**Product brief: air-operated magnetic gripper for sheet steel**

**Who needs it and why**
- Press shops and welding cells whose robots pick steel blanks. Many blanks are perforated or wavy, and vacuum cups leak on them.
- They need a compact magnetic gripper, worked by compressed air, at the end of a robot arm.

**What it must do**
- Carry 2 kg, with a holding force of at least four times that weight, on sheet from 0.6 mm thick upward.
- Keep the sheet when the air or the electricity fails.
- Let go cleanly: no more than 0.5 N of pull left after release, so that a 60 g blank drops.
- Grip or release within 0.1 s at 0.5 MPa.
- Report "gripping" and "released" to the robot.

**Limits**
- Body within 56 x 56 mm and 90 mm high. Position sensors may stand out up to 12 mm on one side, leads apart.
- Mass up to 550 g.

**Duty and surroundings**
- 5 million picks.
- -10 to 60 °C, oily sheet, spot welding close by.

**What it connects to**
- Plant air of 0.25 to 0.6 MPa, which must work it over the whole range. The valve is outside the gripper.
- Air fittings R 1/8 to ISO 7-1, all on one face.
- The robot's bracket: M5 screws in pairs 15 mm apart, in two rows 57.5 mm apart. It must fit any of the three other sides.
- 24 V DC inputs of the robot's controller, for two-wire sensors.

**Volume**
- 2,000 a year.

**Our shop and suppliers**
- We make pneumatic equipment, with our own sawing, turning, milling, grinding, assembly and leak test. Regular suppliers do castings, forgings, extrusions, sheet metal, sintered parts, plastic and rubber mouldings, plating, anodising, magnets, seals and sensors.

## Design

**1. What the brief asks in newtons**

- Holding: 4 x 2 kg x 9.81 = 78.5 N on 0.6 mm sheet, with no air.
- Release: thicker sheet takes more flux. I estimate up to 150 N of pull on sheet of 1.4 mm or more, with the rubber squeezed. Seal friction adds about 15 N, so release needs 165 N, and must work at 0.25 MPa.
- Strength: everything under air sees 0.6 MPa, 5 million times.

**2. Permanent magnets that move**

Permanent magnets hold without supply. Fixed ones would need air-driven pins that push the sheet off with 80 N or more, which can dent a thin blank. So the air moves the magnets instead: down to a thin floor to grip, up to release. Attraction to the sheet keeps them down when the air is off. An outside bistable 5/2 valve stays where it is when power fails.

**3. Bore: 32 mm**

165 N at 0.25 MPa needs 660 mm², or 29 mm of bore. The common 25 mm bore gives 491 mm² and 123 N, which fails. A 32 mm bore gives 804 mm²: 201 N at 0.25 MPa, 402 N at 0.5 and 483 N at 0.6.

**4. Piston above, magnets below, a partition between**

- One short piston with the magnets in its underside would save a stroke of height. But its sealed bore would then be blind and end in the thin floor, where a hone can't run through, and in a plain bore that floor would have to stop it.
- So the piston runs in an open tube, and a shaft joins it to a steel yoke that carries the magnets in a second bore. The partition between them takes the lower stop.
- This needs the stroke twice: 15.7 mm each, at which I estimate 0.3 N of pull left on the sheet. The stack is still 80.2 mm high, and the bracket's rows need much of that length anyway.
- A seal round the 10 mm shaft would take 79 mm² off the release side, 20 N of the 36 N in hand at 0.25 MPa, and add friction. I leave it out, so the full area works both ways. The price is that release air also loads the magnets' floor.

**5. The gap between magnet and sheet**

On 0.6 mm sheet each 0.1 mm of gap costs about 2.6 N, so the 2.1 mm is shared out closely:

- 0.5 mm: bumper standing beyond the floor's rim, so that rubber touches the sheet.
- 1.1 mm: aluminium floor. As a clamped disc of 16 mm radius at 0.6 MPa it sees 0.75 x 0.6 x 16² / 1.1² = 95 MPa at the edge. The 2 mm corner radius shortens the span and lowers this. Anodised 6061-T6 bears about 115 MPa for ten million cycles. At 0.8 mm the same sum gives 180 MPa, which fails.
- 0.5 mm: air under the magnets at the lower stop.

A flat cone, 0.2 mm deep, in the floor's outside leaves room for a thin sheet's bow and the floor's own bulge. It thins the middle to 0.9 mm, where the stress is 0.5 x 0.6 x 16² / 0.9² = 95 MPa again.

The magnets are four neodymium quarter sectors, 31.4 mm across and 7 mm high, with alternating poles. Flux runs from one pole through the sheet to the next, and the field dies away within a short distance. A single disc's field would reach further and still pull when raised. Behind them a flange of free-cutting low-carbon steel, 9 mm thick at the rim and 6.5 mm inside it, closes the circuit.

**6. Stops that spare the floor**

- Going down, the piston lands on a TPU damper in the partition. Air and magnets together press with 483 + 150 = 633 N. After 0.2 mm of give the piston's hub meets the partition, with the magnets still 0.3 mm off the floor. The lengths in that chain may stray by 0.2 mm in all.
- Going up, an identical damper in the piston meets the head cover.

**7. Guiding, sealing and air paths**

- An acetal wear ring on the flange has 0.1 mm of play a side; the magnets have 0.3 mm, so the ring touches first.
- The magnet cover's spigot centres the tube and lines up both bores.
- Grip air enters above the piston through 2 mm drillings. Release air enters beside the flange and passes the wear ring, a groove in the partition and slots in the damper, each wider than the drilling.
- An O-ring on the shaft stops air from passing the piston through its bolt hole.

**8. Body and clamping**

Two 50 mm square covers clamp the tube with four M5 x 60 screws on a 38 mm square. At 2.5 N m each gives about 2.5 / (0.2 x 0.005) = 2,500 N, so 10 kN in all. Air at 0.6 MPa on the 36.5 mm recess pushes with 628 N. Each cover carries one row of the bracket's threads, on three sides.

The ports have parallel threads with a relief behind, because the guide bore lies close behind the lower port. That gives 5.1 mm of full thread and room for 8.1 mm of fitting.

**9. Sensing and leads**

A ring magnet on the piston, in two halves, works two bought solid-state switches made for welding fields. They sit in round grooves in the tube, on the port face: on any other side they would stand 9.8 mm out in the bracket's way. Air fittings up to 16 mm across clear them, though a spanner may need them out. The covers close the grooves' ends, so openings milled in the lips let the switches in. Each has its own 4.8 mm lead to the robot's input module; no wire runs inside.

**10. Making, at 2,000 a year**

- *Tube:* 6063-T6 extrusion, which gives panels, grooves and rod holes without cutting. Sawn, bored, milled, honed and hard anodised.
- *Covers:* 6061-T6 square bar, turned at both ends, milled, tapped, anodised. The magnet cover's guide bore, spigot and seats are cut in one chucking, so that they run true.
- *Piston and partition:* 6061-T6 bar, turned and anodised.
- *Yoke:* steel bar, turned and nickel plated.
- *Wear ring and dampers:* injection moulded. *Bumper:* fluororubber, which stands oil, pressed in a mould.
- *Label:* die-cut PET film.
- *Bought:* magnets, piston seal, O-rings, screws, switches.

**11. Assembly and service**

1. Bond the magnets to the yoke and spring on the wear ring.
2. Slide the partition, with its O-ring and damper, over the shaft.
3. Fit the shaft's O-ring, then bolt on the piston with its sensor magnets, seal and damper.
4. Put an O-ring on each cover's spigot. Grease the group and lower it into the magnet cover. Slide the tube over it, then add the head cover.
5. Hold both covers against one plate and tighten the screws crosswise. Test for leaks and for a full stroke at 0.25 MPa.
6. Stretch on the bumper, measure the holding force, stick on the label, and slide in and set the switches.

The bumper changes by hand from outside. Four screws open the gripper for a new seal.

**12. Check against the brief**

- 78.5 N on 0.6 mm sheet: not met over the whole range. I estimate 80 N, which leaves no real margin; a gap 0.1 mm too large fails it. The lengths may stray by 0.2 mm, which leaves 80 - 2 x 2.6 = 75 N, and from 20 to 60 °C the magnets lose about 9 % of their pull, which leaves 68 N. This is the main weak spot, so holding force is measured on every gripper. Perforated or wavy sheet will hold less, and is to be tested too. Before release the magnets must be larger, sized for the widest gap, 60 °C and the buyer's perforated and wavy blanks, with bore, floor and stroke worked out again to suit within 56 x 56 x 90 mm and 550 g. The model that follows, which the lines below judge, still has the 31.4 mm magnets and can't go into production, since a weak hold can drop a blank.
- Holds without air or power: met on flat sheet, where the magnets' 68 N at worst stands against 2 x 9.81 = 19.6 N of weight. Perforated and wavy sheet isn't shown until tested. A power cut is harmless only with a bistable valve, which the buyer has yet to confirm.
- At most 0.5 N after release: to be tested; estimate 0.3 N.
- Works from 0.25 MPa: to be tested; 201 N against an estimated 165 N.
- 0.1 s: to be tested. At the expected 500 mm/s the stroke takes 15.7 / 500 = 0.03 s.
- Reports both states: to be tested. There is one switch for each end, but the ring magnet's field at the switches is still to be measured. They sense the piston, not the sheet; whether "gripping" must also prove a sheet is to be asked of the buyer.
- Body 56 x 56 x 90 mm: met, 50 mm square, about 50.5 mm over the stretched bumper, 80.2 mm high.
- Sensors 12 mm out: met, 9.8 mm.
- 550 g: estimate 475 g, to be weighed. Larger magnets make this tight: at the full 56 mm square the same build would come to about 475 x (56 / 50)² = 596 g, so covers and tube must then be lightened.
- 5 million picks: the floor passes by calculation, at 95 MPa against about 115; seal, wear ring and dampers are to be tested.
- Temperature, oil and welding: the hold at 60 °C is missed and needs the larger magnets; the rest is to be tested.
- Fittings and 24 V inputs: met. Both ports are on one face, with 5.1 mm of full thread and 8.1 mm of room, where ISO 7-1 asks for 4.5 and 7.4. The switches are two-wire, for 24 V DC.
- Bracket on any of three sides: met, with M5 pairs 15 mm apart in rows 73.2 - 15.7 = 57.5 mm apart, as the switches stand out on the port face.

One more trade-off: the piston is free to turn. Only the magnets' pull on the steel screws keeps its angle. A joint of the ring magnet can thus come to face a switch, so the field must be measured there too before release.

design.py (build123d, millimetres) builds the pieces and their assembly, and ends with product, the parts list, where each made piece names the folder of its shop programs. Its other words: bodies: what moves as one, the first standing still; joins: how the copies of a body hold; joints: a tree, each at 0 in the pose drawn; flexible: thin and springy; stops: copies that meet at the end of a range; cables: drawn only; order: each copy with the way it comes from, and how far; show: about six seconds of the product at work; carries: the load of its use; yearly: how many are made in a year; spec: the ratings, loads, sizes and flows of such a product; drives: what moves each axis; tools: tool points with their payload.

FILE: design.py
"""Pneumatic magnetic gripper, 32 mm bore.

A rodless, double-acting piston lowers four permanent magnets to a thin floor to grip steel sheet,
and lifts them away to release it."""
from collections import namedtuple
from math import cos, pi, radians, sin, sqrt, tan

from build123d import *


# ---- Both covers
SQUARE = 50
CORNER_D = 66  # the corners are turned
EDGE = 0.3  # chamfer of the covers' edges
LEAD_IN = 0.5  # chamfer of spigots, sockets and shaft ends
SPIGOT_PLAY = 0.08  # on the diameter, off each spigot
DRILL_POINT = 118

# ---- Tapped holes: major diameter, pitch, depth of the tap's tip, tap drill, its depth, countersink
Thread = namedtuple("Thread", "d pitch depth core core_depth mouth")
PORT = Thread(9.728, 0.907, 7.4, 8.6, 8.8, 10.6)
# The guide bore lies close behind the lower port, so each port's thread runs out freely: a relief takes away the two
# pitches that the tap's lead leaves unfinished. That gives 5.1 of full thread and room for 8.1 of fitting,
# where ISO 7-1 asks for 4.5 and 7.4
RELIEF_D, RELIEF_START, RELIEF_W = 10, 5.6, 2.5
MOUNT = Thread(5, 0.8, 7, 4.2, 8.5, 5.8)  # M5, for the robot's bracket
ROD_THREAD = Thread(5, 0.8, 9.5, 4.2, 11.5, 5.6)  # M5
BOLT_THREAD = Thread(5, 0.8, 9.5, 4.2, 11.5, 5.6)  # M5
MOUNT_PITCH = 15
SIDES = (0, 90, 180, 270)  # port face, right, back, left
MOUNT_SIDES = SIDES[1:]
AIR_D = 2  # drillings from the ports to the chambers

# ---- Screws to ISO 4762: diameter, length, head diameter, hexagon
Screw = namedtuple("Screw", "d length head_d key")
TIE_ROD = Screw(5, 60, 8.5, 4)  # 2.5 N m, with a thread locker that can be undone
PISTON_BOLT = Screw(5, 10, 8.5, 4)  # 3 N m, with thread locker
SWITCH_SCREW = Screw(2.5, 12, 4.5, 2)  # 0.2 N m
SWITCH_SCREW_PITCH = 0.45
SCREW_POINT = 0.12  # chamfer at the tip, as a share of the diameter
SCREW_CROWN = 0.16  # radius of the head's edge, likewise
KNURL_COUNT, KNURL_W, KNURL_L = 36, 0.15, 1.4
ROD_PITCH = 38
M5_CLEARANCE, M5_COUNTERBORE = 5.5, 9

# ---- Cover seals: O-rings squeezed by 23 %
CORD = 1.5
HEAD_RING_ID, BASE_RING_ID = 29.5, 34
GLAND_DEPTH, GLAND_W = 1.15, 2

# ---- Head cover
HEAD_H = 14
HEAD_SPIGOT_H = 4
HEAD_GLAND_Z = -2
ROD_SINK, ROD_SINK_EDGE = 6.2, 0.2
HEAD_PORT_X, HEAD_PORT_Z = 8.5, HEAD_H / 2
HEAD_MOUNT_Z = HEAD_H / 2
HEAD_AIR_Y = -9  # where the air comes down into the bore, outside the damper
AIR_OVERRUN = 1  # of each drilling past the one that it meets
BOLT_RECESS_D, BOLT_RECESS_H = 11, 2  # room for the piston bolt's head

# ---- Tube
BORE = 32  # honed to Ra 0.2, hard anodised, and greased for life
TUBE_W, TUBE_L, TUBE_CORNER = 48, 44.7, 2.5
PANEL_W, PANEL_MOUTH, PANEL_DEPTH = 28, 32, 2.5  # the sunk panel of each side
GROOVE_PITCH, GROOVE_D, GROOVE_MOUTH, GROOVE_DEPTH = 20.5, 4.4, 3.5, 4.5  # for 4 mm round-groove switches
DIE_R = 0.4  # corners of the extrusion
ENTRY_W, ENTRY_L, ENTRY_DEPTH = 6.4, 31, 2.8  # the lips are milled away here to let a switch in
RECESS_D = 36.5  # takes the partition and the magnet cover's spigot
SEAL_LEAD_L, SEAL_LEAD_R = 1.2, 0.5  # cone over which the seals go in
PANEL_R = TUBE_W / 2 - PANEL_DEPTH
GROOVE_R = PANEL_R - GROOVE_DEPTH + GROOVE_D / 2  # from the centre line to the plane of the grooves' axes

# ---- Rating label, on the land between the front grooves
LABEL_W, LABEL_L, LABEL_T, LABEL_R = 8, 23.5, 0.1, 0.8
LABEL_Z = 21.5  # its middle, from the tube's lower end

# ---- Bumper, of 80 Shore A
BUMPER_D, BUMPER_ID, BUMPER_H = 50, 39, 6
BUMPER_LIP_ID, BUMPER_LIP_H = 37, 2.5
BUMPER_EDGE_R = 0.5
NOTCH_COUNT, NOTCH_W, NOTCH_ROOT_W, NOTCH_H = 8, 2.4, 0.4, 1  # blunt vees
BUMPER_PROUD = 0.5  # beyond the floor's rim; stretch and the magnets' pull take 0.15 of it

# ---- Magnet cover
BASE_H = 15.5
BASE_PORT_X, BASE_PORT_Z = -9, 8.1
BASE_AIR_Z = BASE_PORT_Z - 2
BASE_AIR_DEPTH = 15  # from the port face
BASE_MOUNT_Z = 9.7
BASE_SPIGOT_H = 12.9
BASE_GLAND_Z = BASE_H + 3.5
# The floor takes the release air at every pick. With its rounded corner it bears 84 MPa there at 0.6 MPa, and 77 in
# the middle; anodised 6061-T6 lasts ten million such cycles at about 115
GUIDE_BORE, FLOOR, FLOOR_R = 32, 1.1, 2
DISH_D, DISH_H = 20, 0.2  # a flat cone in its outside, for a thin sheet's bow (0.2) and the floor's own bulge (0.08)
BOSS_H = BUMPER_H - BUMPER_PROUD
BOSS_D, BOSS_GROOVE_D, BOSS_LEAD = BUMPER_ID + 0.6, BUMPER_LIP_ID + 0.6, 0.8  # the bumper is stretched by 1.5 %

# ---- Magnets: four sectors, north and south down in turn, 2.1 mm from the sheet. With the air off they pull with
# 80 N on 0.6 mm sheet and 136 N on 1.4 mm, and with 0.3 N when raised
MAGNET_COUNT, MAGNET_D, MAGNET_ID, MAGNET_H = 4, 31.4, 4.2, 7
MAGNET_GAP, MAGNET_EDGE, GLUE_LINE = 0.1, 0.3, 0.05
MAGNET_EDGE_R = FLOOR_R - (GUIDE_BORE - MAGNET_D) / 2  # follows the floor's corner; on both faces, as every other magnet is turned over

# ---- Lower stop. The piston lands on the damper, which gives 0.08 under air and pull, and 0.18 under a blow. Past that
# the piston's hub meets the partition, metal on metal, with the magnets still clear of the floor
HUB_GAP = 0.2
# That clearance strays by 0.2 at most: the guide bore's depth, the partition under its seat, the piston's socket,
# the yoke's length and the glue line are each held to 0.03, and the ground magnets to 0.05.
STOP_CLEARANCE = 0.3
FLOOR_CLEARANCE = HUB_GAP + STOP_CLEARANCE

# ---- Yoke and wear ring
FLANGE_D, FLANGE_H = GUIDE_BORE - 1, 9
PILOT_D, PILOT_H = MAGNET_ID - 0.2, 1.5  # centres the magnets
FLANGE_RECESS_D, FLANGE_RECESS_H = 26, 2.5
SOCKET_D, SOCKET_H = 10, 3.5
SHAFT_D = SOCKET_D - 0.05
SHAFT_RING_ID, SHAFT_CORD = 8, 1.2  # O-ring, squeezed by 20 %, that keeps air from passing the piston by its bolt hole
SHAFT_GLAND_D, SHAFT_GLAND_W, SHAFT_GLAND_BACK = 8.1, 1.6, 1.9  # its groove, and how far this lies from the shaft's end
WEAR_ID, WEAR_D, WEAR_H, WEAR_SPLIT = FLANGE_D - 2, GUIDE_BORE - 0.2, 2.5, 3
WEAR_GROOVE_Z, WEAR_GROOVE_W = 5.4, WEAR_H + 0.2

# ---- Partition and dampers
PARTITION_H, PARTITION_HOLE, PARTITION_PLAY = 3.5, 10.5, 0.1
# The tube seats on the magnet cover, and its shoulder clears the partition. An O-ring in a rebate of the rim,
# squeezed by 20 %, keeps the partition down on the spigot.
SHOULDER_GAP, RIM_RING_ID, RIM_CORD, REBATE_H = 0.1, 34, 1, 0.7
PARTITION_BOSS_D, PARTITION_BOSS_H = FLANGE_RECESS_D - 1, FLANGE_RECESS_H  # wider than the damper's seat, which it backs
AIR_GROOVE_W, AIR_GROOVE_R = 2.5, 8  # beside the shaft: its width and how far out it reaches
SEAT_D, SEAT_H, SEAT_UNDERCUT_D, SEAT_UNDERCUT_H = 22, 1.6, 23.6, 0.8  # a damper's seat
DAMPER_ID, DAMPER_D, DAMPER_H = 14.6, SEAT_D, 2.2
DAMPER_BARB, DAMPER_LEAD_H, DAMPER_LEAD_ANGLE = 0.35, 0.5, 30  # the bead's cone leads it past the seat's lip
DAMPER_BEAD_D, DAMPER_BEAD_H = SEAT_D + 2 * DAMPER_BARB, SEAT_UNDERCUT_H - 0.1  # greased, it snaps into the undercut by hand
DAMPER_SLOTS, DAMPER_SLOT_W = 4, 3  # let the air past a seated damper
DAMPER_PROUD = DAMPER_H - SEAT_H

# ---- Piston, its seal and the ring that the switches sense
PISTON_D, PISTON_LAND, PISTON_WEB = BORE - 0.3, 1, 2.2
HUB_D, HUB_H = 13.6, DAMPER_H - HUB_GAP  # reaches down through the lower damper
GROOVE_ROOT_D = 26  # of both grooves
SENSOR_ID, SENSOR_D, SENSOR_H, SENSOR_SPLIT = GROOVE_ROOT_D + 2 * GLUE_LINE, PISTON_D - 0.3, 2, 0.2
SENSOR_GROOVE_W = SENSOR_H + 0.2
# A flat pneumatic seal: a bead in the groove's root, a thin waist that yields, and a narrow bead on the bore.
SEAL_W, SEAL_WAIST_W, SEAL_BEAD_W, SEAL_SQUEEZE = 2, 0.8, 1.2, 0.2
SEAL_GROOVE_W = SEAL_W + 0.2
SENSOR_GROOVE_Z = PISTON_LAND  # lower flank of each groove
SEAL_GROOVE_Z = SENSOR_GROOVE_Z + SENSOR_GROOVE_W + PISTON_LAND
PISTON_H = SEAL_GROOVE_Z + SEAL_GROOVE_W + PISTON_LAND
BOLT_SEAT_Z = SOCKET_H - HUB_H + PISTON_WEB

# ---- Switch, measured from the axis of its foot (x outward) and from the end of its tab (z)
SWITCH_L, SWITCH_TAB_L, SWITCH_SCREW_Z = 28.5, 5.8, 2.7
SWITCH_FOOT_D, SWITCH_NECK_W = 4, 3.2
SWITCH_WEB_X, SWITCH_TAB_X, SWITCH_WEB_W = 3.5, 8.8, 5
SWITCH_CASE_X, SWITCH_TOP_X, SWITCH_CASE_W = 7.9, 14.4, 6
SWITCH_EDGE_R, SWITCH_HOLE = 0.2, 2.9
CLAMP_D, CLAMP_L = 4.2, 5.4  # the metal end of the foot
LAMP_Z, LAMP_L, LAMP_TOP_L, LAMP_W, LAMP_H = 14, 5, 3.8, 4, 1
LAMP_SEAT = 1.5  # how deep the window is potted into the case
LEAD_D, LEAD_X, LEAD_ROOT_W, LEAD_ROOT_H = 4.8, 11.5, 0.5, 0.9
POTTING_H, POTTING_SLOPE = 0.3, 65  # the resin stands over the case's open end
SWITCH_INSET = 1.5  # from the tube's end to the tab
# How the leads hang: distance out from the centre line, z and heading. They run on to the robot's input module
LEFT_LEAD = [(33.5, 67.5, 72), (39.5, 81, 60), (55, 91.5, 0), (66, 87.5, -35)]
RIGHT_LEAD = [(33.5, 24, -69), (40.5, 13, -46), (46.5, 8, -36)]

# ---- Heights in the assembly
BASE_Z = BUMPER_H
TUBE_Z = BASE_Z + BASE_H
HEAD_Z = TUBE_Z + TUBE_L
HEIGHT = HEAD_Z + HEAD_H
MAGNET_Z = BUMPER_PROUD + FLOOR + FLOOR_CLEARANCE
YOKE_Z = MAGNET_Z + MAGNET_H + GLUE_LINE
PARTITION_Z = BASE_Z + BASE_H + BASE_SPIGOT_H
PISTON_Z = PARTITION_Z + PARTITION_H + DAMPER_PROUD
RECESS_H = BASE_SPIGOT_H + PARTITION_H + SHOULDER_GAP
YOKE_H = PISTON_Z - HUB_H + SOCKET_H - YOKE_Z
STROKE = round(HEAD_Z - HEAD_SPIGOT_H - (PISTON_Z + PISTON_H + DAMPER_PROUD), 1)

# The switch screw's tip bears on the groove's floor, and jacks the clamp against the groove's lips.
LIP_Y = GROOVE_MOUTH / 2 + DIE_R
SWITCH_R = GROOVE_R + sqrt((GROOVE_D / 2 + DIE_R) ** 2 - LIP_Y**2) - sqrt((CLAMP_D / 2 + DIE_R) ** 2 - LIP_Y**2)
SCREW_TIP_R = GROOVE_R - sqrt((GROOVE_D / 2) ** 2 - (SWITCH_SCREW.d * (0.5 - SCREW_POINT)) ** 2)

UP = (Align.CENTER, Align.CENTER, Align.MIN)
DOWN = (Align.CENTER, Align.CENTER, Align.MAX)
ROD_PLACES = [(x * ROD_PITCH / 2, y * ROD_PITCH / 2) for x, y in ((-1, -1), (1, -1), (1, 1), (-1, 1))]


# ---------------------------------------------------------------- shared features
def point_length(d):
    """Length of a twist drill's cone."""
    return d / 2 / tan(radians(DRILL_POINT / 2))


def half_section(*points):
    """Half section of a turned feature, from (diameter, z) points."""
    with BuildSketch(Plane.XZ) as section:
        with BuildLine():
            Polyline([(d / 2, z) for d, z in points], close=True)
        make_face()
    return section.sketch


def ring_section(inner_d, outer_d, z, height):
    """Half section of a ring or a groove whose lower face lies at z."""
    return half_section((inner_d, z), (outer_d, z), (outer_d, z + height), (inner_d, z + height))


def damper_seat(top):
    """Half section of a damper's seat in the face at z = top: a lead-in, a lip and the undercut behind it."""
    floor = top - SEAT_H
    return half_section((0, top), (SEAT_D + 2 * EDGE, top), (SEAT_D, top - EDGE), (SEAT_D, floor + SEAT_UNDERCUT_H),
                        (SEAT_UNDERCUT_D, floor + SEAT_UNDERCUT_H), (SEAT_UNDERCUT_D, floor), (0, floor))


def drilling(d, depth):
    """A drilled hole with its cone, from z = 0 downward."""
    with BuildPart() as hole:
        revolve(half_section((0, 0), (d, 0), (d, -depth), (0, -depth - point_length(d))))
    return hole.part


def tapped_hole(thread, flat=False):
    """Countersink, thread and core hole, from z = 0 downward."""
    tip = thread.core_depth + (0 if flat else point_length(thread.core))
    with BuildPart() as hole:
        revolve(half_section(
            (0, 0), (thread.mouth, 0), (thread.d, (thread.d - thread.mouth) / 2), (thread.d, -thread.depth),
            (thread.core, -thread.depth), (thread.core, -thread.core_depth), (0, -tip)))
    return hole.part


def air_port(flat=False):
    """A tapped port with the relief at its thread's end, from z = 0 downward."""
    with BuildPart() as port:
        add(tapped_hole(PORT, flat))
        with Locations((0, 0, -RELIEF_START)):
            Cylinder(RELIEF_D / 2, RELIEF_W, align=DOWN)
    return port.part


def on_side(side, across, z, out=SQUARE / 2):
    """A place on one of the four sides, with its z axis outward."""
    return Rot(0, 0, side) * Pos(across, -out, z) * Rot(90, 0, 0)


def mount_places(z):
    return [on_side(side, way * MOUNT_PITCH / 2, z) for side in MOUNT_SIDES for way in (-1, 1)]


def cover_block(height):
    """The square part of a cover, with turned corners and chamfered edges."""
    with BuildPart() as block:
        with BuildSketch():
            Rectangle(SQUARE, SQUARE)
            Circle(CORNER_D / 2, mode=Mode.INTERSECT)
        extrude(amount=height)
        levels = block.edges().group_by(Axis.Z)
        chamfer(levels[0] + levels[-1], EDGE)
    return block.part


def tube_section(bore=BORE):
    """Section of the extruded tube: on each side a sunk panel with two switch grooves."""
    with BuildSketch() as side:
        with BuildLine():
            Polyline((PANEL_R, -PANEL_W / 2), (TUBE_W / 2, -PANEL_MOUTH / 2),
                     (TUBE_W / 2, PANEL_MOUTH / 2), (PANEL_R, PANEL_W / 2), close=True)
        make_face()
        with Locations((GROOVE_R, -GROOVE_PITCH / 2), (GROOVE_R, GROOVE_PITCH / 2)):
            Circle(GROOVE_D / 2)
            Rectangle(PANEL_R - GROOVE_R, GROOVE_MOUTH, align=(Align.MIN, Align.CENTER))
    with BuildSketch() as section:
        Rectangle(TUBE_W, TUBE_W)
        chamfer(section.vertices(), TUBE_CORNER)
        with PolarLocations(0, 4):
            add(side.sketch, mode=Mode.SUBTRACT)
        fillet([v for v in section.vertices() if max(abs(v.X), abs(v.Y)) > GROOVE_R + DIE_R], DIE_R)
        Circle(bore / 2, mode=Mode.SUBTRACT)
        with Locations(ROD_PLACES):
            Circle(M5_CLEARANCE / 2, mode=Mode.SUBTRACT)
    return section.sketch


def socket_screw(screw):
    """Socket head cap screw to ISO 4762; the head bears at z = 0."""
    with BuildPart() as part:
        Cylinder(screw.head_d / 2, screw.d, align=UP)
        fillet(part.edges().sort_by(Axis.Z)[-1], SCREW_CROWN * screw.d)
        Cylinder(screw.d / 2, screw.length, align=DOWN)
        chamfer(part.edges().sort_by(Axis.Z)[0], SCREW_POINT * screw.d)
        with BuildSketch(Plane.XY.offset(screw.d)):
            RegularPolygon(screw.key / 2, 6, major_radius=False)
        extrude(amount=-0.55 * screw.d, mode=Mode.SUBTRACT)
    return part.part


def o_ring(inner_d, cord):
    with BuildPart() as ring:
        Torus((inner_d + cord) / 2, cord / 2)
    return ring.part


# ---------------------------------------------------------------- made pieces
def make_head_cover():
    """Closes the bore, and carries the grip port. Its underside lies at z = 0."""
    spigot_d = BORE - SPIGOT_PLAY
    with BuildPart() as cover:
        add(cover_block(HEAD_H))
        # spigot with the seal's groove and the room for the piston bolt
        Cylinder(spigot_d / 2, HEAD_SPIGOT_H, align=DOWN)
        chamfer(cover.edges().sort_by(Axis.Z)[0], EDGE)
        revolve(ring_section(BORE - 2 * GLAND_DEPTH, BORE, HEAD_GLAND_Z - GLAND_W / 2, GLAND_W), mode=Mode.SUBTRACT)
        with Locations((0, 0, -HEAD_SPIGOT_H)):
            Cylinder(BOLT_RECESS_D / 2, BOLT_RECESS_H, align=UP, mode=Mode.SUBTRACT)
        # seats of the tie rods
        with Locations([(x, y, HEAD_H) for x, y in ROD_PLACES]):
            CounterBoreHole(M5_CLEARANCE / 2, M5_COUNTERBORE / 2, ROD_SINK, HEAD_H)
            CounterSinkHole(M5_COUNTERBORE / 2, M5_COUNTERBORE / 2 + ROD_SINK_EDGE, ROD_SINK, 90)
        # mounting threads
        with Locations(mount_places(HEAD_MOUNT_Z)):
            add(tapped_hole(MOUNT), mode=Mode.SUBTRACT)
        # grip port, and its two drillings to the chamber over the piston
        with Locations(on_side(0, HEAD_PORT_X, HEAD_PORT_Z)):
            add(air_port(), mode=Mode.SUBTRACT)
            add(drilling(AIR_D, SQUARE / 2 + HEAD_AIR_Y + AIR_OVERRUN), mode=Mode.SUBTRACT)
        with Locations(Pos(HEAD_PORT_X, HEAD_AIR_Y, -HEAD_SPIGOT_H) * Rot(180, 0, 0)):
            add(drilling(AIR_D, HEAD_SPIGOT_H + HEAD_PORT_Z + AIR_OVERRUN), mode=Mode.SUBTRACT)
    return cover.part


def make_tube():
    """The cylinder. Its lower end lies at z = 0."""
    with BuildPart() as tube:
        extrude(tube_section(), amount=TUBE_L)
        # recess for the partition, and a cone wherever a seal goes in
        revolve(half_section(
            (0, 0), (RECESS_D + 2 * SEAL_LEAD_R, 0), (RECESS_D, SEAL_LEAD_L), (RECESS_D, RECESS_H),
            (BORE + 2 * SEAL_LEAD_R, RECESS_H), (BORE, RECESS_H + SEAL_LEAD_L),
            (BORE, TUBE_L - SEAL_LEAD_L), (BORE + 2 * SEAL_LEAD_R, TUBE_L), (0, TUBE_L)), mode=Mode.SUBTRACT)
        # switch entries: on each side the left groove opens from the top, the right one from the bottom
        for side in SIDES:
            with BuildSketch(Plane(on_side(side, 0, 0, PANEL_R))):
                with Locations((-GROOVE_PITCH / 2, TUBE_L), (GROOVE_PITCH / 2, 0)):
                    SlotOverall(2 * ENTRY_L, ENTRY_W, rotation=90)
            extrude(amount=-ENTRY_DEPTH, mode=Mode.SUBTRACT)
    return tube.part


def make_magnet_cover():
    """Guides the magnets down to its thin floor, and carries the release port. The bumper bears at z = 0."""
    spigot_d, top = RECESS_D - SPIGOT_PLAY, BASE_H + BASE_SPIGOT_H
    with BuildPart() as cover:
        add(cover_block(BASE_H))
        # spigot with the seal's groove
        with Locations((0, 0, BASE_H)):
            Cylinder(spigot_d / 2, BASE_SPIGOT_H, align=UP)
        chamfer(cover.edges().sort_by(Axis.Z)[-1], LEAD_IN)
        revolve(ring_section(RECESS_D - 2 * GLAND_DEPTH, RECESS_D, BASE_GLAND_Z - GLAND_W / 2, GLAND_W), mode=Mode.SUBTRACT)
        # boss with the bumper's groove
        Cylinder(BOSS_D / 2, BOSS_H, align=DOWN)
        chamfer(cover.edges().sort_by(Axis.Z)[0], BOSS_LEAD)
        revolve(ring_section(BOSS_GROOVE_D, BOSS_D, -BUMPER_LIP_H, BUMPER_LIP_H), mode=Mode.SUBTRACT)
        # blind guide bore with its rounded corner, the floor's dish, and the threads of the tie rods
        with Locations((0, 0, top)):
            CounterSinkHole(GUIDE_BORE / 2, GUIDE_BORE / 2 + EDGE, top + BOSS_H - FLOOR, 90)
        floor = cover.faces().filter_by(Plane.XY).sort_by(Axis.Z)[1]
        fillet(floor.edges(), FLOOR_R)
        revolve(half_section((0, -BOSS_H), (DISH_D, -BOSS_H), (0, DISH_H - BOSS_H)), mode=Mode.SUBTRACT)
        with Locations([(x, y, BASE_H) for x, y in ROD_PLACES]):
            add(tapped_hole(ROD_THREAD), mode=Mode.SUBTRACT)
        # mounting threads
        with Locations(mount_places(BASE_MOUNT_Z)):
            add(tapped_hole(MOUNT), mode=Mode.SUBTRACT)
        # release port, and its drilling, which enters the bore under the wear ring
        with Locations(on_side(0, BASE_PORT_X, BASE_PORT_Z)):
            add(air_port(flat=True), mode=Mode.SUBTRACT)
        with Locations(on_side(0, BASE_PORT_X, BASE_AIR_Z)):
            add(drilling(AIR_D, BASE_AIR_DEPTH), mode=Mode.SUBTRACT)
    return cover.part


def make_bumper():
    """Rubber ring that touches the sheet at z = 0; its thickness sets the holding force."""
    with BuildPart() as bumper:
        Cylinder(BUMPER_D / 2, BUMPER_H, align=UP)
        fillet(bumper.edges().sort_by(Axis.Z)[0], BUMPER_EDGE_R)
        # the lip that lies in the boss's groove
        Cylinder(BUMPER_LIP_ID / 2, BUMPER_H, align=UP, mode=Mode.SUBTRACT)
        Cylinder(BUMPER_ID / 2, BUMPER_H - BUMPER_LIP_H, align=UP, mode=Mode.SUBTRACT)
        # notches let air and oil out, so that the ring doesn't cling
        for k in range(NOTCH_COUNT):
            with BuildSketch(Plane(on_side(k * 360 / NOTCH_COUNT, 0, 0, 0))):
                Polygon((-NOTCH_W / 2, 0), (NOTCH_W / 2, 0), (NOTCH_ROOT_W / 2, NOTCH_H), (-NOTCH_ROOT_W / 2, NOTCH_H), align=None)
            extrude(amount=BUMPER_D, mode=Mode.SUBTRACT)
    return bumper.part


def make_yoke():
    """Back iron of the magnets, which sit on its face at z = 0, with the shaft to the piston"""
    with BuildPart() as yoke:
        Cylinder(FLANGE_D / 2, FLANGE_H, align=UP)
        chamfer(yoke.edges().filter_by(GeomType.CIRCLE), LEAD_IN)
        revolve(ring_section(WEAR_ID, FLANGE_D, WEAR_GROOVE_Z - WEAR_GROOVE_W / 2, WEAR_GROOVE_W), mode=Mode.SUBTRACT)
        with Locations((0, 0, FLANGE_H)):
            Hole(FLANGE_RECESS_D / 2, FLANGE_RECESS_H)
        Cylinder(SHAFT_D / 2, YOKE_H, align=UP)
        chamfer(yoke.edges().sort_by(Axis.Z)[-1], LEAD_IN)
        revolve(ring_section(SHAFT_GLAND_D, SOCKET_D, YOKE_H - SHAFT_GLAND_BACK - SHAFT_GLAND_W / 2, SHAFT_GLAND_W), mode=Mode.SUBTRACT)
        Cylinder(PILOT_D / 2, PILOT_H, align=DOWN)
        chamfer(yoke.edges().sort_by(Axis.Z)[0], LEAD_IN)
        with Locations((0, 0, YOKE_H)):
            add(tapped_hole(BOLT_THREAD), mode=Mode.SUBTRACT)
    return yoke.part


def make_wear_ring():
    """Guides the yoke's flange; it is sprung over the rim, and air passes its split"""
    with BuildPart() as ring:
        revolve(ring_section(WEAR_ID, WEAR_D, 0, WEAR_H))
        Box(WEAR_D, WEAR_SPLIT, WEAR_H, align=(Align.MIN, Align.CENTER, Align.MIN), mode=Mode.SUBTRACT)
    return ring.part


def make_partition():
    """The piston's lower stop. Its rim lies on the magnet cover's spigot at z = 0"""
    with BuildPart() as partition:
        Cylinder((RECESS_D - PARTITION_PLAY) / 2, PARTITION_H, align=UP)
        chamfer(partition.edges().sort_by(Axis.Z)[0], EDGE)
        revolve(ring_section(RIM_RING_ID, RECESS_D, PARTITION_H - REBATE_H, REBATE_H), mode=Mode.SUBTRACT)
        Cylinder(PARTITION_BOSS_D / 2, PARTITION_BOSS_H, align=DOWN)
        chamfer(partition.edges().sort_by(Axis.Z)[0], LEAD_IN)
        revolve(damper_seat(PARTITION_H), mode=Mode.SUBTRACT)
        with Locations(Pos(0, 0, -PARTITION_BOSS_H) * Rot(180, 0, 0)):
            CounterSinkHole(PARTITION_HOLE / 2, PARTITION_HOLE / 2 + LEAD_IN, counter_sink_angle=90)
        with BuildSketch(Plane.XY.offset(-PARTITION_BOSS_H)):
            SlotOverall(AIR_GROOVE_R, AIR_GROOVE_W, align=(Align.MIN, Align.CENTER))
        extrude(amount=PARTITION_BOSS_H + PARTITION_H, mode=Mode.SUBTRACT)
    return partition.part


def make_damper():
    """End cushion of urethane, 50 Shore D; its back lies in its seat at z = 0"""
    back_d = DAMPER_BEAD_D - 2 * DAMPER_LEAD_H * tan(radians(DAMPER_LEAD_ANGLE))
    with BuildPart() as damper:
        revolve(ring_section(DAMPER_ID, DAMPER_D, 0, DAMPER_H))
        revolve(half_section((DAMPER_ID, 0), (back_d, 0), (DAMPER_BEAD_D, DAMPER_LEAD_H),
                             (DAMPER_BEAD_D, DAMPER_BEAD_H), (DAMPER_ID, DAMPER_BEAD_H)))
        with Locations((0, 0, DAMPER_H)), PolarLocations(DAMPER_D / 2, DAMPER_SLOTS):
            Box(DAMPER_D / 2, DAMPER_SLOT_W, DAMPER_PROUD, align=DOWN, mode=Mode.SUBTRACT)
    return damper.part


def make_piston():
    """Its underside lies at z = 0, and the hub that takes the yoke's shaft stands below it"""
    with BuildPart() as piston:
        Cylinder(PISTON_D / 2, PISTON_H, align=UP)
        chamfer(piston.edges().filter_by(GeomType.CIRCLE), LEAD_IN)
        revolve(ring_section(GROOVE_ROOT_D, BORE, SENSOR_GROOVE_Z, SENSOR_GROOVE_W), mode=Mode.SUBTRACT)
        revolve(ring_section(GROOVE_ROOT_D, BORE, SEAL_GROOVE_Z, SEAL_GROOVE_W), mode=Mode.SUBTRACT)
        revolve(damper_seat(PISTON_H), mode=Mode.SUBTRACT)
        Cylinder(HUB_D / 2, HUB_H, align=DOWN)
        chamfer(piston.edges().sort_by(Axis.Z)[0], EDGE)
        with Locations((0, 0, PISTON_H)):
            CounterBoreHole(M5_CLEARANCE / 2, M5_COUNTERBORE / 2, PISTON_H - BOLT_SEAT_Z)
        with Locations((0, 0, -HUB_H)):
            Cylinder(SOCKET_D / 2, SOCKET_H, align=UP, mode=Mode.SUBTRACT)
        chamfer(piston.faces().sort_by(Axis.Z)[0].inner_wires()[0].edges(), LEAD_IN)
    return piston.part


def make_label():
    """Self-adhesive film; it sticks on at z = 0."""
    with BuildPart() as label:
        with BuildSketch():
            RectangleRounded(LABEL_W, LABEL_L, LABEL_R)
        extrude(amount=LABEL_T)
    return label.part


# ---------------------------------------------------------------- bought pieces
def make_magnet():
    """A quarter ring about +x, magnetised through its height"""
    with BuildPart() as magnet:
        with BuildSketch():
            Circle(MAGNET_D / 2)
            Circle(MAGNET_ID / 2, mode=Mode.SUBTRACT)
            with Locations((MAGNET_GAP / sqrt(2), 0)):
                Rectangle(MAGNET_D, MAGNET_D, rotation=-45, align=Align.MIN, mode=Mode.INTERSECT)
        extrude(amount=MAGNET_H)
        fillet(magnet.edges().filter_by(GeomType.CIRCLE).group_by(SortBy.RADIUS)[-1], MAGNET_EDGE_R)
        chamfer(magnet.edges().filter_by(GeomType.CIRCLE).filter_by(lambda edge: edge.center().X < MAGNET_ID), MAGNET_EDGE)
    return magnet.part


def make_sensor_magnet():
    """Half a ring about +x, magnetised along the axis; two are laid into the piston's lower groove"""
    with BuildPart() as half:
        revolve(ring_section(SENSOR_ID, SENSOR_D, 0, SENSOR_H))
        split(bisect_by=Plane.YZ.offset(SENSOR_SPLIT / 2))
    return half.part


def make_piston_seal():
    """Its middle lies at z = 0"""
    root, lip = (GROOVE_ROOT_D + SEAL_BEAD_W) / 2, (BORE - SEAL_BEAD_W) / 2 + SEAL_SQUEEZE
    with BuildPart() as seal:
        with BuildSketch(Plane.XZ):
            with Locations((root, 0)):
                SlotOverall(SEAL_W, SEAL_BEAD_W, rotation=90)
                Rectangle(lip - root, SEAL_WAIST_W, align=(Align.MIN, Align.CENTER))
            with Locations((lip, 0)):
                Circle(SEAL_BEAD_W / 2)
        revolve()
    return seal.part


def make_partition_ring():
    return o_ring(RIM_RING_ID, RIM_CORD)


def make_shaft_seal():
    return o_ring(SHAFT_RING_ID, SHAFT_CORD)


def make_head_seal():
    return o_ring(HEAD_RING_ID, CORD)


def make_magnet_cover_seal():
    return o_ring(BASE_RING_ID, CORD)


def make_tie_rod():
    return socket_screw(TIE_ROD)


def make_piston_bolt():
    return socket_screw(PISTON_BOLT)


def make_switch_screw():
    with BuildPart() as screw:
        add(socket_screw(SWITCH_SCREW))
        with Locations((0, 0, SWITCH_SCREW.d / 2)), PolarLocations(SWITCH_SCREW.head_d / 2, KNURL_COUNT):
            Box(KNURL_W, KNURL_W, KNURL_L, rotation=(0, 0, 45), mode=Mode.SUBTRACT)
    return screw.part


def switch_foot(d):
    """Section of the round foot and of the neck that comes out through the groove's mouth."""
    with BuildSketch() as foot:
        Circle(d / 2)
        Rectangle(SWITCH_WEB_X, SWITCH_NECK_W, align=(Align.MIN, Align.CENTER))
    return foot.sketch


def make_switch():
    """The potted case: foot, web with the screw's tab, and the box that holds the board."""
    with BuildPart() as switch:
        with Locations((SWITCH_WEB_X, 0, 0)):
            Box(SWITCH_TAB_X - SWITCH_WEB_X, SWITCH_WEB_W, SWITCH_L, align=(Align.MIN, Align.CENTER, Align.MIN))
        with Locations((SWITCH_CASE_X, 0, SWITCH_TAB_L)):
            Box(SWITCH_TOP_X - SWITCH_CASE_X, SWITCH_CASE_W, SWITCH_L - SWITCH_TAB_L, align=(Align.MIN, Align.CENTER, Align.MIN))
        fillet(switch.edges().filter_by(Axis.Z).filter_by(lambda edge: edge.center().X > SWITCH_TAB_X - 0.1), SWITCH_EDGE_R)
        extrude(Pos(0, 0, CLAMP_L) * switch_foot(SWITCH_FOOT_D), amount=SWITCH_L - CLAMP_L)
        # the potting swells over the end, and rises round the lead
        for back, width in ((SWITCH_WEB_X, SWITCH_WEB_W), (SWITCH_CASE_X, SWITCH_CASE_W)):
            with BuildSketch(Plane.XY.shift_origin(((back + SWITCH_TOP_X) / 2, 0, 0)).offset(SWITCH_L)):
                Rectangle(SWITCH_TOP_X - back - 2 * SWITCH_EDGE_R, width - 2 * SWITCH_EDGE_R)
            extrude(amount=POTTING_H, taper=POTTING_SLOPE)
        with BuildSketch(Plane.XZ.shift_origin((LEAD_X, 0, SWITCH_L))):
            Rectangle(LEAD_D / 2 + LEAD_ROOT_W, LEAD_ROOT_H, align=Align.MIN)
            with Locations((LEAD_D / 2 + LEAD_ROOT_W, LEAD_ROOT_H)):
                Ellipse(LEAD_ROOT_W, LEAD_ROOT_H, mode=Mode.SUBTRACT)
        revolve(axis=Axis((LEAD_X, 0, 0), (0, 0, 1)))
        with Locations(Pos(SWITCH_TAB_X, 0, SWITCH_SCREW_Z) * Rot(0, 90, 0)):
            Hole(SWITCH_HOLE / 2)
        add(make_switch_lamp(), mode=Mode.SUBTRACT)
    return switch.part


def make_switch_clamp():
    """The tapped metal end of the switch's foot"""
    with BuildPart() as clamp:
        extrude(switch_foot(CLAMP_D), amount=CLAMP_L)
        with Locations(Pos(SWITCH_WEB_X, 0, SWITCH_SCREW_Z) * Rot(0, 90, 0)):
            Hole(SWITCH_SCREW.d / 2)
    return clamp.part


def make_switch_lamp():
    """The window over the switch's red and green lamp."""
    with BuildPart() as lamp:
        with BuildSketch(Plane.XZ.shift_origin((SWITCH_TOP_X, 0, LAMP_Z))):
            with BuildLine():
                Polyline((-LAMP_SEAT, -LAMP_L / 2), (0, -LAMP_L / 2), (LAMP_H, -LAMP_TOP_L / 2),
                         (LAMP_H, LAMP_TOP_L / 2), (0, LAMP_L / 2), (-LAMP_SEAT, LAMP_L / 2), close=True)
            make_face()
        extrude(amount=LAMP_W / 2, both=True)
    return lamp.part


def lead(x, z, course, heading):
    """A switch's lead, from its root at (x, z) along its course."""
    points = [(SWITCH_R + LEAD_X, z, heading), *course]
    return {"d": LEAD_D, "finish": "#d3d6c6 plastic",
            "through": [["housing", [x, -out, z], [0, -cos(radians(way)), sin(radians(way))]] for out, z, way in points]}


# Both switches stand on the port face, clear of the bracket's three sides.
# The ring on the piston stops beside the left switch when the magnets are down, beside the right one when they are up.
SWITCH_PLACES = [Pos(-GROOVE_PITCH / 2, -SWITCH_R, TUBE_Z + SWITCH_INSET) * Rot(0, 0, -90),
                 Pos(GROOVE_PITCH / 2, -SWITCH_R, HEAD_Z - SWITCH_INSET) * Rot(0, 0, -90) * Rot(180, 0, 0)]
SCREW_IN_SWITCH = Pos(SCREW_TIP_R + SWITCH_SCREW.length - SWITCH_R, 0, SWITCH_SCREW_Z) * Rot(0, 90, 0)

if __name__ == "__main__":
    magnet, sensor_magnet, damper, tie_rod = make_magnet(), make_sensor_magnet(), make_damper(), make_tie_rod()
    switch, clamp, lamp, switch_screw = make_switch(), make_switch_clamp(), make_switch_lamp(), make_switch_screw()
    assembly = Compound(children=[
        Location((0, 0, BASE_Z)) * make_magnet_cover(),  # Magnet cover-1
        Location((0, 0, TUBE_Z)) * make_tube(),  # Tube-1
        Location((0, 0, HEAD_Z)) * make_head_cover(),  # Head cover-1
        Location((0, 0, 0)) * make_bumper(),  # Bumper-1
        *[Location((x, y, HEIGHT - ROD_SINK)) * tie_rod for x, y in ROD_PLACES],  # Tie rod
        Location((0, 0, BASE_Z + BASE_GLAND_Z)) * make_magnet_cover_seal(),  # Magnet cover seal-1
        Location((0, 0, HEAD_Z + HEAD_GLAND_Z)) * make_head_seal(),  # Head seal-1
        Location((0, 0, PARTITION_Z)) * make_partition(),  # Partition-1
        Location((0, 0, PARTITION_Z + PARTITION_H + (SHOULDER_GAP - REBATE_H) / 2)) * make_partition_ring(),  # Partition ring-1
        Location((0, 0, PISTON_Z - DAMPER_H)) * damper,  # Damper-1
        Location((0, 0, PISTON_Z + PISTON_H - SEAT_H)) * damper,  # Damper-2
        Location((0, 0, PISTON_Z)) * make_piston(),  # Piston-1
        Location((0, 0, PISTON_Z + SEAL_GROOVE_Z + SEAL_GROOVE_W / 2)) * make_piston_seal(),  # Piston seal-1
        *[Location((0, 0, PISTON_Z + SENSOR_GROOVE_Z), turn) * sensor_magnet for turn in (0, 180)],  # Sensor magnet
        Location((0, 0, YOKE_Z + YOKE_H - SHAFT_GLAND_BACK)) * make_shaft_seal(),  # Shaft seal-1
        Location((0, 0, PISTON_Z + BOLT_SEAT_Z)) * make_piston_bolt(),  # Piston bolt-1
        Location((0, 0, YOKE_Z)) * make_yoke(),  # Yoke-1
        Location((0, 0, YOKE_Z + WEAR_GROOVE_Z - WEAR_H / 2)) * make_wear_ring(),  # Wear ring-1
        *[Location((0, 0, MAGNET_Z), k * 360 / MAGNET_COUNT) * magnet for k in range(MAGNET_COUNT)],  # Magnet
        on_side(0, 0, TUBE_Z + LABEL_Z, PANEL_R) * make_label(),  # Label-1
        *[place * switch for place in SWITCH_PLACES],  # Switch
        *[place * clamp for place in SWITCH_PLACES],  # Switch clamp
        *[place * lamp for place in SWITCH_PLACES],  # Switch lamp
        *[place * SCREW_IN_SWITCH * switch_screw for place in SWITCH_PLACES],  # Switch screw
    ])

MAGNETS = [f"Magnet-{k + 1}" for k in range(MAGNET_COUNT)]
SENSOR_MAGNETS = ["Sensor magnet-1", "Sensor magnet-2"]
SWITCH_UNIT = "solid-state auto switch D-P3DWA, 2-wire, 24 V DC 40 mA"
LEAD_OUT_Z = SWITCH_INSET + SWITCH_L + LEAD_ROOT_H
SWITCH_SLIDE = TUBE_L - SWITCH_L - 2 * SWITCH_INSET  # from the entry to where the switch is set
PISTON_AREA = pi * BORE**2 / 4
MAGNET_PULL = 150

product = {
    "name": "Pneumatic magnetic gripper, 32 mm bore",
    "yearly": 2000,
    "pieces": {
        "Head cover": {"folder": "head_cover", "material": "aluminium 6061-T6", "finish": "aluminium"},
        "Tube": {"folder": "tube", "material": "aluminium 6063-T6", "finish": "aluminium"},
        "Magnet cover": {"folder": "magnet_cover", "material": "aluminium 6061-T6", "finish": "aluminium"},
        "Bumper": {"folder": "bumper", "material": "rubber FKM", "finish": "black rubber"},
        "Partition": {"folder": "partition", "material": "aluminium 6061-T6", "finish": "aluminium"},
        "Piston": {"folder": "piston", "material": "aluminium 6061-T6", "finish": "aluminium"},
        "Yoke": {"folder": "yoke", "material": "free-cutting steel 11SMnPb30", "finish": "nickel"},
        "Wear ring": {"folder": "wear_ring", "material": "acetal (POM)", "finish": "white plastic", "flexible": True},
        "Damper": {"folder": "damper", "material": "TPU", "finish": "#d9a441 plastic"},
        "Label": {"folder": "label", "material": "PET", "finish": "#dfe3ea plastic"},
        "Magnet": {"bought": f"neodymium sector magnet N52M, {MAGNET_D} x {MAGNET_ID} x {MAGNET_H}, 90 deg, ground, nickel plated",
                   "material": "sintered NdFeB", "finish": "nickel", "grams": 9.7},
        "Sensor magnet": {"bought": f"half-ring magnet for {BORE} mm cylinder pistons, plastic-bonded neodymium, {SENSOR_D:g} x {SENSOR_ID:g} x {SENSOR_H}",
                          "material": "bonded NdFeB", "finish": "dark grey plastic", "grams": 1.2},
        "Piston seal": {"bought": f"low-friction pneumatic piston seal, double-acting, {BORE} x {GROOVE_ROOT_D} x {SEAL_W}",
                        "material": "rubber NBR", "finish": "black rubber"},
        "Partition ring": {"bought": f"ORING {RIM_RING_ID}x{RIM_CORD}", "material": "rubber NBR"},
        "Shaft seal": {"bought": f"ORING {SHAFT_RING_ID}x{SHAFT_CORD}", "material": "rubber NBR"},
        "Head seal": {"bought": f"ORING {HEAD_RING_ID}x{CORD}", "material": "rubber NBR"},
        "Magnet cover seal": {"bought": f"ORING {BASE_RING_ID}x{CORD}", "material": "rubber NBR"},
        "Tie rod": {"bought": f"ISO4762 M{TIE_ROD.d}x{TIE_ROD.length}", "finish": "zinc steel"},
        "Piston bolt": {"bought": f"ISO4762 M{PISTON_BOLT.d}x{PISTON_BOLT.length}", "finish": "zinc steel"},
        "Switch": {"bought": SWITCH_UNIT, "material": "PBT-GF30", "finish": "#b4bab0 plastic", "grams": 3},
        "Switch clamp": {"bought": SWITCH_UNIT, "material": "stainless steel 304", "finish": "stainless steel", "grams": 0.6,
                         "threads": [{"male": False, "d": SWITCH_SCREW.d, "pitch": SWITCH_SCREW_PITCH,
                                      "from": [SWITCH_WEB_X, 0, SWITCH_SCREW_Z], "to": [-CLAMP_D / 2, 0, SWITCH_SCREW_Z]}]},
        "Switch lamp": {"bought": SWITCH_UNIT, "material": "PC", "finish": "#c6ccc4 plastic", "grams": 0.02},
        "Switch screw": {"bought": f"ISO4762 M{SWITCH_SCREW.d}x{SWITCH_SCREW.length}", "finish": "stainless steel"},
    },
    "bodies": {
        "housing": ["Magnet cover-1"],
        "magnet piston": ["Piston-1", "Piston seal-1", *SENSOR_MAGNETS, "Piston bolt-1", "Damper-2",
                          "Yoke-1", "Shaft seal-1", "Wear ring-1", *MAGNETS],
    },
    "joins": [
        # The magnets cling to the yoke with about 450 N, and are bonded with epoxy against the blow at the lower stop.
        *[[name, "Yoke-1", "glue"] for name in MAGNETS],
        *[[name, "Piston-1", "glue"] for name in SENSOR_MAGNETS],
        ["Damper-1", "Partition-1", "snap"],
        ["Damper-2", "Piston-1", "snap"],
        ["Bumper-1", "Magnet cover-1", "press"],  # stretched over the boss by hand, its lip in the groove
        ["Label-1", "Tube-1", "glue"],
        ["Switch lamp-1", "Switch-1", "glue"],
        ["Switch lamp-2", "Switch-2", "glue"],
    ],
    "joints": [{"name": "lift", "type": "slide", "on": "housing", "moves": "magnet piston",
                "at": [0, 0, PISTON_Z], "axis": [0, 0, 1], "range": [0, STROKE]}],
    "stops": [{"joint": "lift", "at": 0, "between": ["Piston-1", "Damper-1"]},
              {"joint": "lift", "at": STROKE, "between": ["Damper-2", "Head cover-1"]}],
    # Rated at 0.5 MPa, peak at 0.6 MPa, before the greased seal's friction of some 15 N. The air drillings limit the speed.
    # At 0.25 MPa the piston gives 201 N, against 150 N of pull and that friction.
    "drives": [{"joint": "lift", "by": ["Tube-1", "Piston-1"], "rated": round(0.5 * PISTON_AREA), "peak": round(0.6 * PISTON_AREA), "speed": 500}],
    # The sheet lies against the bumper, and hangs on the yoke by the magnets' field.
    "tools": [{"on": "Yoke-1", "at": [0, 0, 0], "payload_kg": 2}],
    # Air: 0.25 to 0.6 MPa from an outside bistable 5/2 valve; the upper port grips, the lower one releases.
    # A stop or a loss of power leaves the valve where it is, and the magnets keep the sheet without air.
    # 24 V DC, 40 mA at most for each switch, from the robot's input module: each lead has two cores,
    # brown to +24 V and blue to its input. The gripper has no motor, brake or board of its own.
    "cables": [
        lead(-GROOVE_PITCH / 2, TUBE_Z + LEAD_OUT_Z, LEFT_LEAD, 90),
        lead(GROOVE_PITCH / 2, HEAD_Z - LEAD_OUT_Z, RIGHT_LEAD, -90),
    ],
    "order": [
        {"put": ["Magnet cover-1"]},
        {"put": ["Magnet cover seal-1"], "from": [0, 0, 1], "travel": 15},
        {"group": "piston", "steps": [
            {"put": ["Piston-1"]},
            {"put": ["Sensor magnet-1"], "from": [1, 0, 0], "travel": 20},
            {"put": ["Sensor magnet-2"], "from": [-1, 0, 0], "travel": 20},
            {"put": ["Piston seal-1"], "from": [0, 0, 1], "travel": 10},
            {"put": ["Damper-2"], "from": [0, 0, 1], "travel": 5}]},
        {"group": "partition", "steps": [
            {"put": ["Partition-1"]},
            {"put": ["Partition ring-1"], "from": [0, 0, 1], "travel": 5},
            {"put": ["Damper-1"], "from": [0, 0, 1], "travel": 5}]},
        {"group": "magnet piston", "steps": [
            {"put": ["Yoke-1"]},
            *[{"put": [name], "from": [0, 0, -1], "travel": 12} for name in MAGNETS],
            {"put": ["Wear ring-1"], "from": [0, 0, 1], "travel": 30},
            {"put": ["@partition"], "from": [0, 0, 1], "travel": 15},
            {"put": ["Shaft seal-1"], "from": [0, 0, 1], "travel": 5},
            {"put": ["@piston"], "from": [0, 0, 1], "travel": 10},
            {"put": ["Piston bolt-1"], "from": [0, 0, 1], "travel": 20}]},
        # Both bores, the wear ring and all seals get a film of lithium-soap cylinder grease, and the seal's waist is filled with it.
        {"put": ["@magnet piston"], "from": [0, 0, 1], "travel": 40},
        {"put": ["Tube-1"], "from": [0, 0, 1], "travel": 35},
        {"group": "head", "steps": [
            {"put": ["Head cover-1"]},
            {"put": ["Head seal-1"], "from": [0, 0, -1], "travel": 8}]},
        {"put": ["@head"], "from": [0, 0, 1], "travel": 12},
        # The covers are clocked by their flats: both are held against one plate, ports to the front, while the rods are tightened.
        {"put": [f"Tie rod-{k + 1}" for k in range(len(ROD_PLACES))], "from": [0, 0, 1], "travel": 70},
        {"put": ["Bumper-1"], "from": [0, 0, -1], "travel": 10},
        {"put": ["Label-1"], "from": [0, -1, 0], "travel": 10},
        # Each switch goes in at its groove's entry, and slides under the lips.
        {"put": ["Switch-1", "Switch clamp-1", "Switch lamp-1"], "path": [[0, 0, SWITCH_SLIDE], [0, -15, 0]]},
        {"put": ["Switch-2", "Switch clamp-2", "Switch lamp-2"], "path": [[0, 0, -SWITCH_SLIDE], [0, -15, 0]]},
        {"put": ["Switch screw-1", "Switch screw-2"], "from": [0, -1, 0], "travel": 20},
    ],
    "show": [
        {"move": {"lift": STROKE}, "seconds": 1.2},
        {"light": True, "seconds": 0.6},
        {"light": False, "seconds": 0.1},
        {"move": {"lift": 0}, "seconds": 1.2},
        {"light": True, "seconds": 0.8},
        {"light": False, "seconds": 0.1},
        {"move": {"lift": STROKE}, "seconds": 0.8},
        {"move": {"lift": 0}, "seconds": 0.8},
        {"light": True, "seconds": 0.6},
    ],
    "carries": [{"on": ["Yoke-1"], "newtons": MAGNET_PULL}],
    "spec": {
        "size": [SQUARE, None, HEIGHT],
        "grams": 475,
        "volts": 24,  # the switches only
        # The parallel Rp 1/8 ports take R 1/8 fittings, and G 1/8 studs up to 8 long that seal on the face.
        "mates": [["Head cover-1", "G1/8"], ["Magnet cover-1", "G1/8"], ["Head cover-1", "M5"], ["Magnet cover-1", "M5"]],
        "work": [{"drive": "lift", "by": "fluid", "out": "lift", "travel": STROKE, "newtons": MAGNET_PULL, "rated": round(0.25 * PISTON_AREA)}],
        "loads": [{"in": "Tube-1", "bar": 6}, {"in": "Magnet cover-1", "bar": 6}, {"in": "Head cover-1", "bar": 6}],
        "flows": [
            {"of": "air", "bar": 6, "in": [HEAD_PORT_X, -SQUARE / 2 + 2, HEAD_Z + HEAD_PORT_Z], "out": [0, 0, HEAD_Z - HEAD_SPIGOT_H - STROKE / 2], "bore": AIR_D},
            {"of": "air", "bar": 6, "in": [BASE_PORT_X, -SQUARE / 2 + 2, BASE_Z + BASE_PORT_Z], "out": [(BORE + DAMPER_D) / 4, 0, PISTON_Z - DAMPER_PROUD / 2], "bore": 0.5}],
    },
}
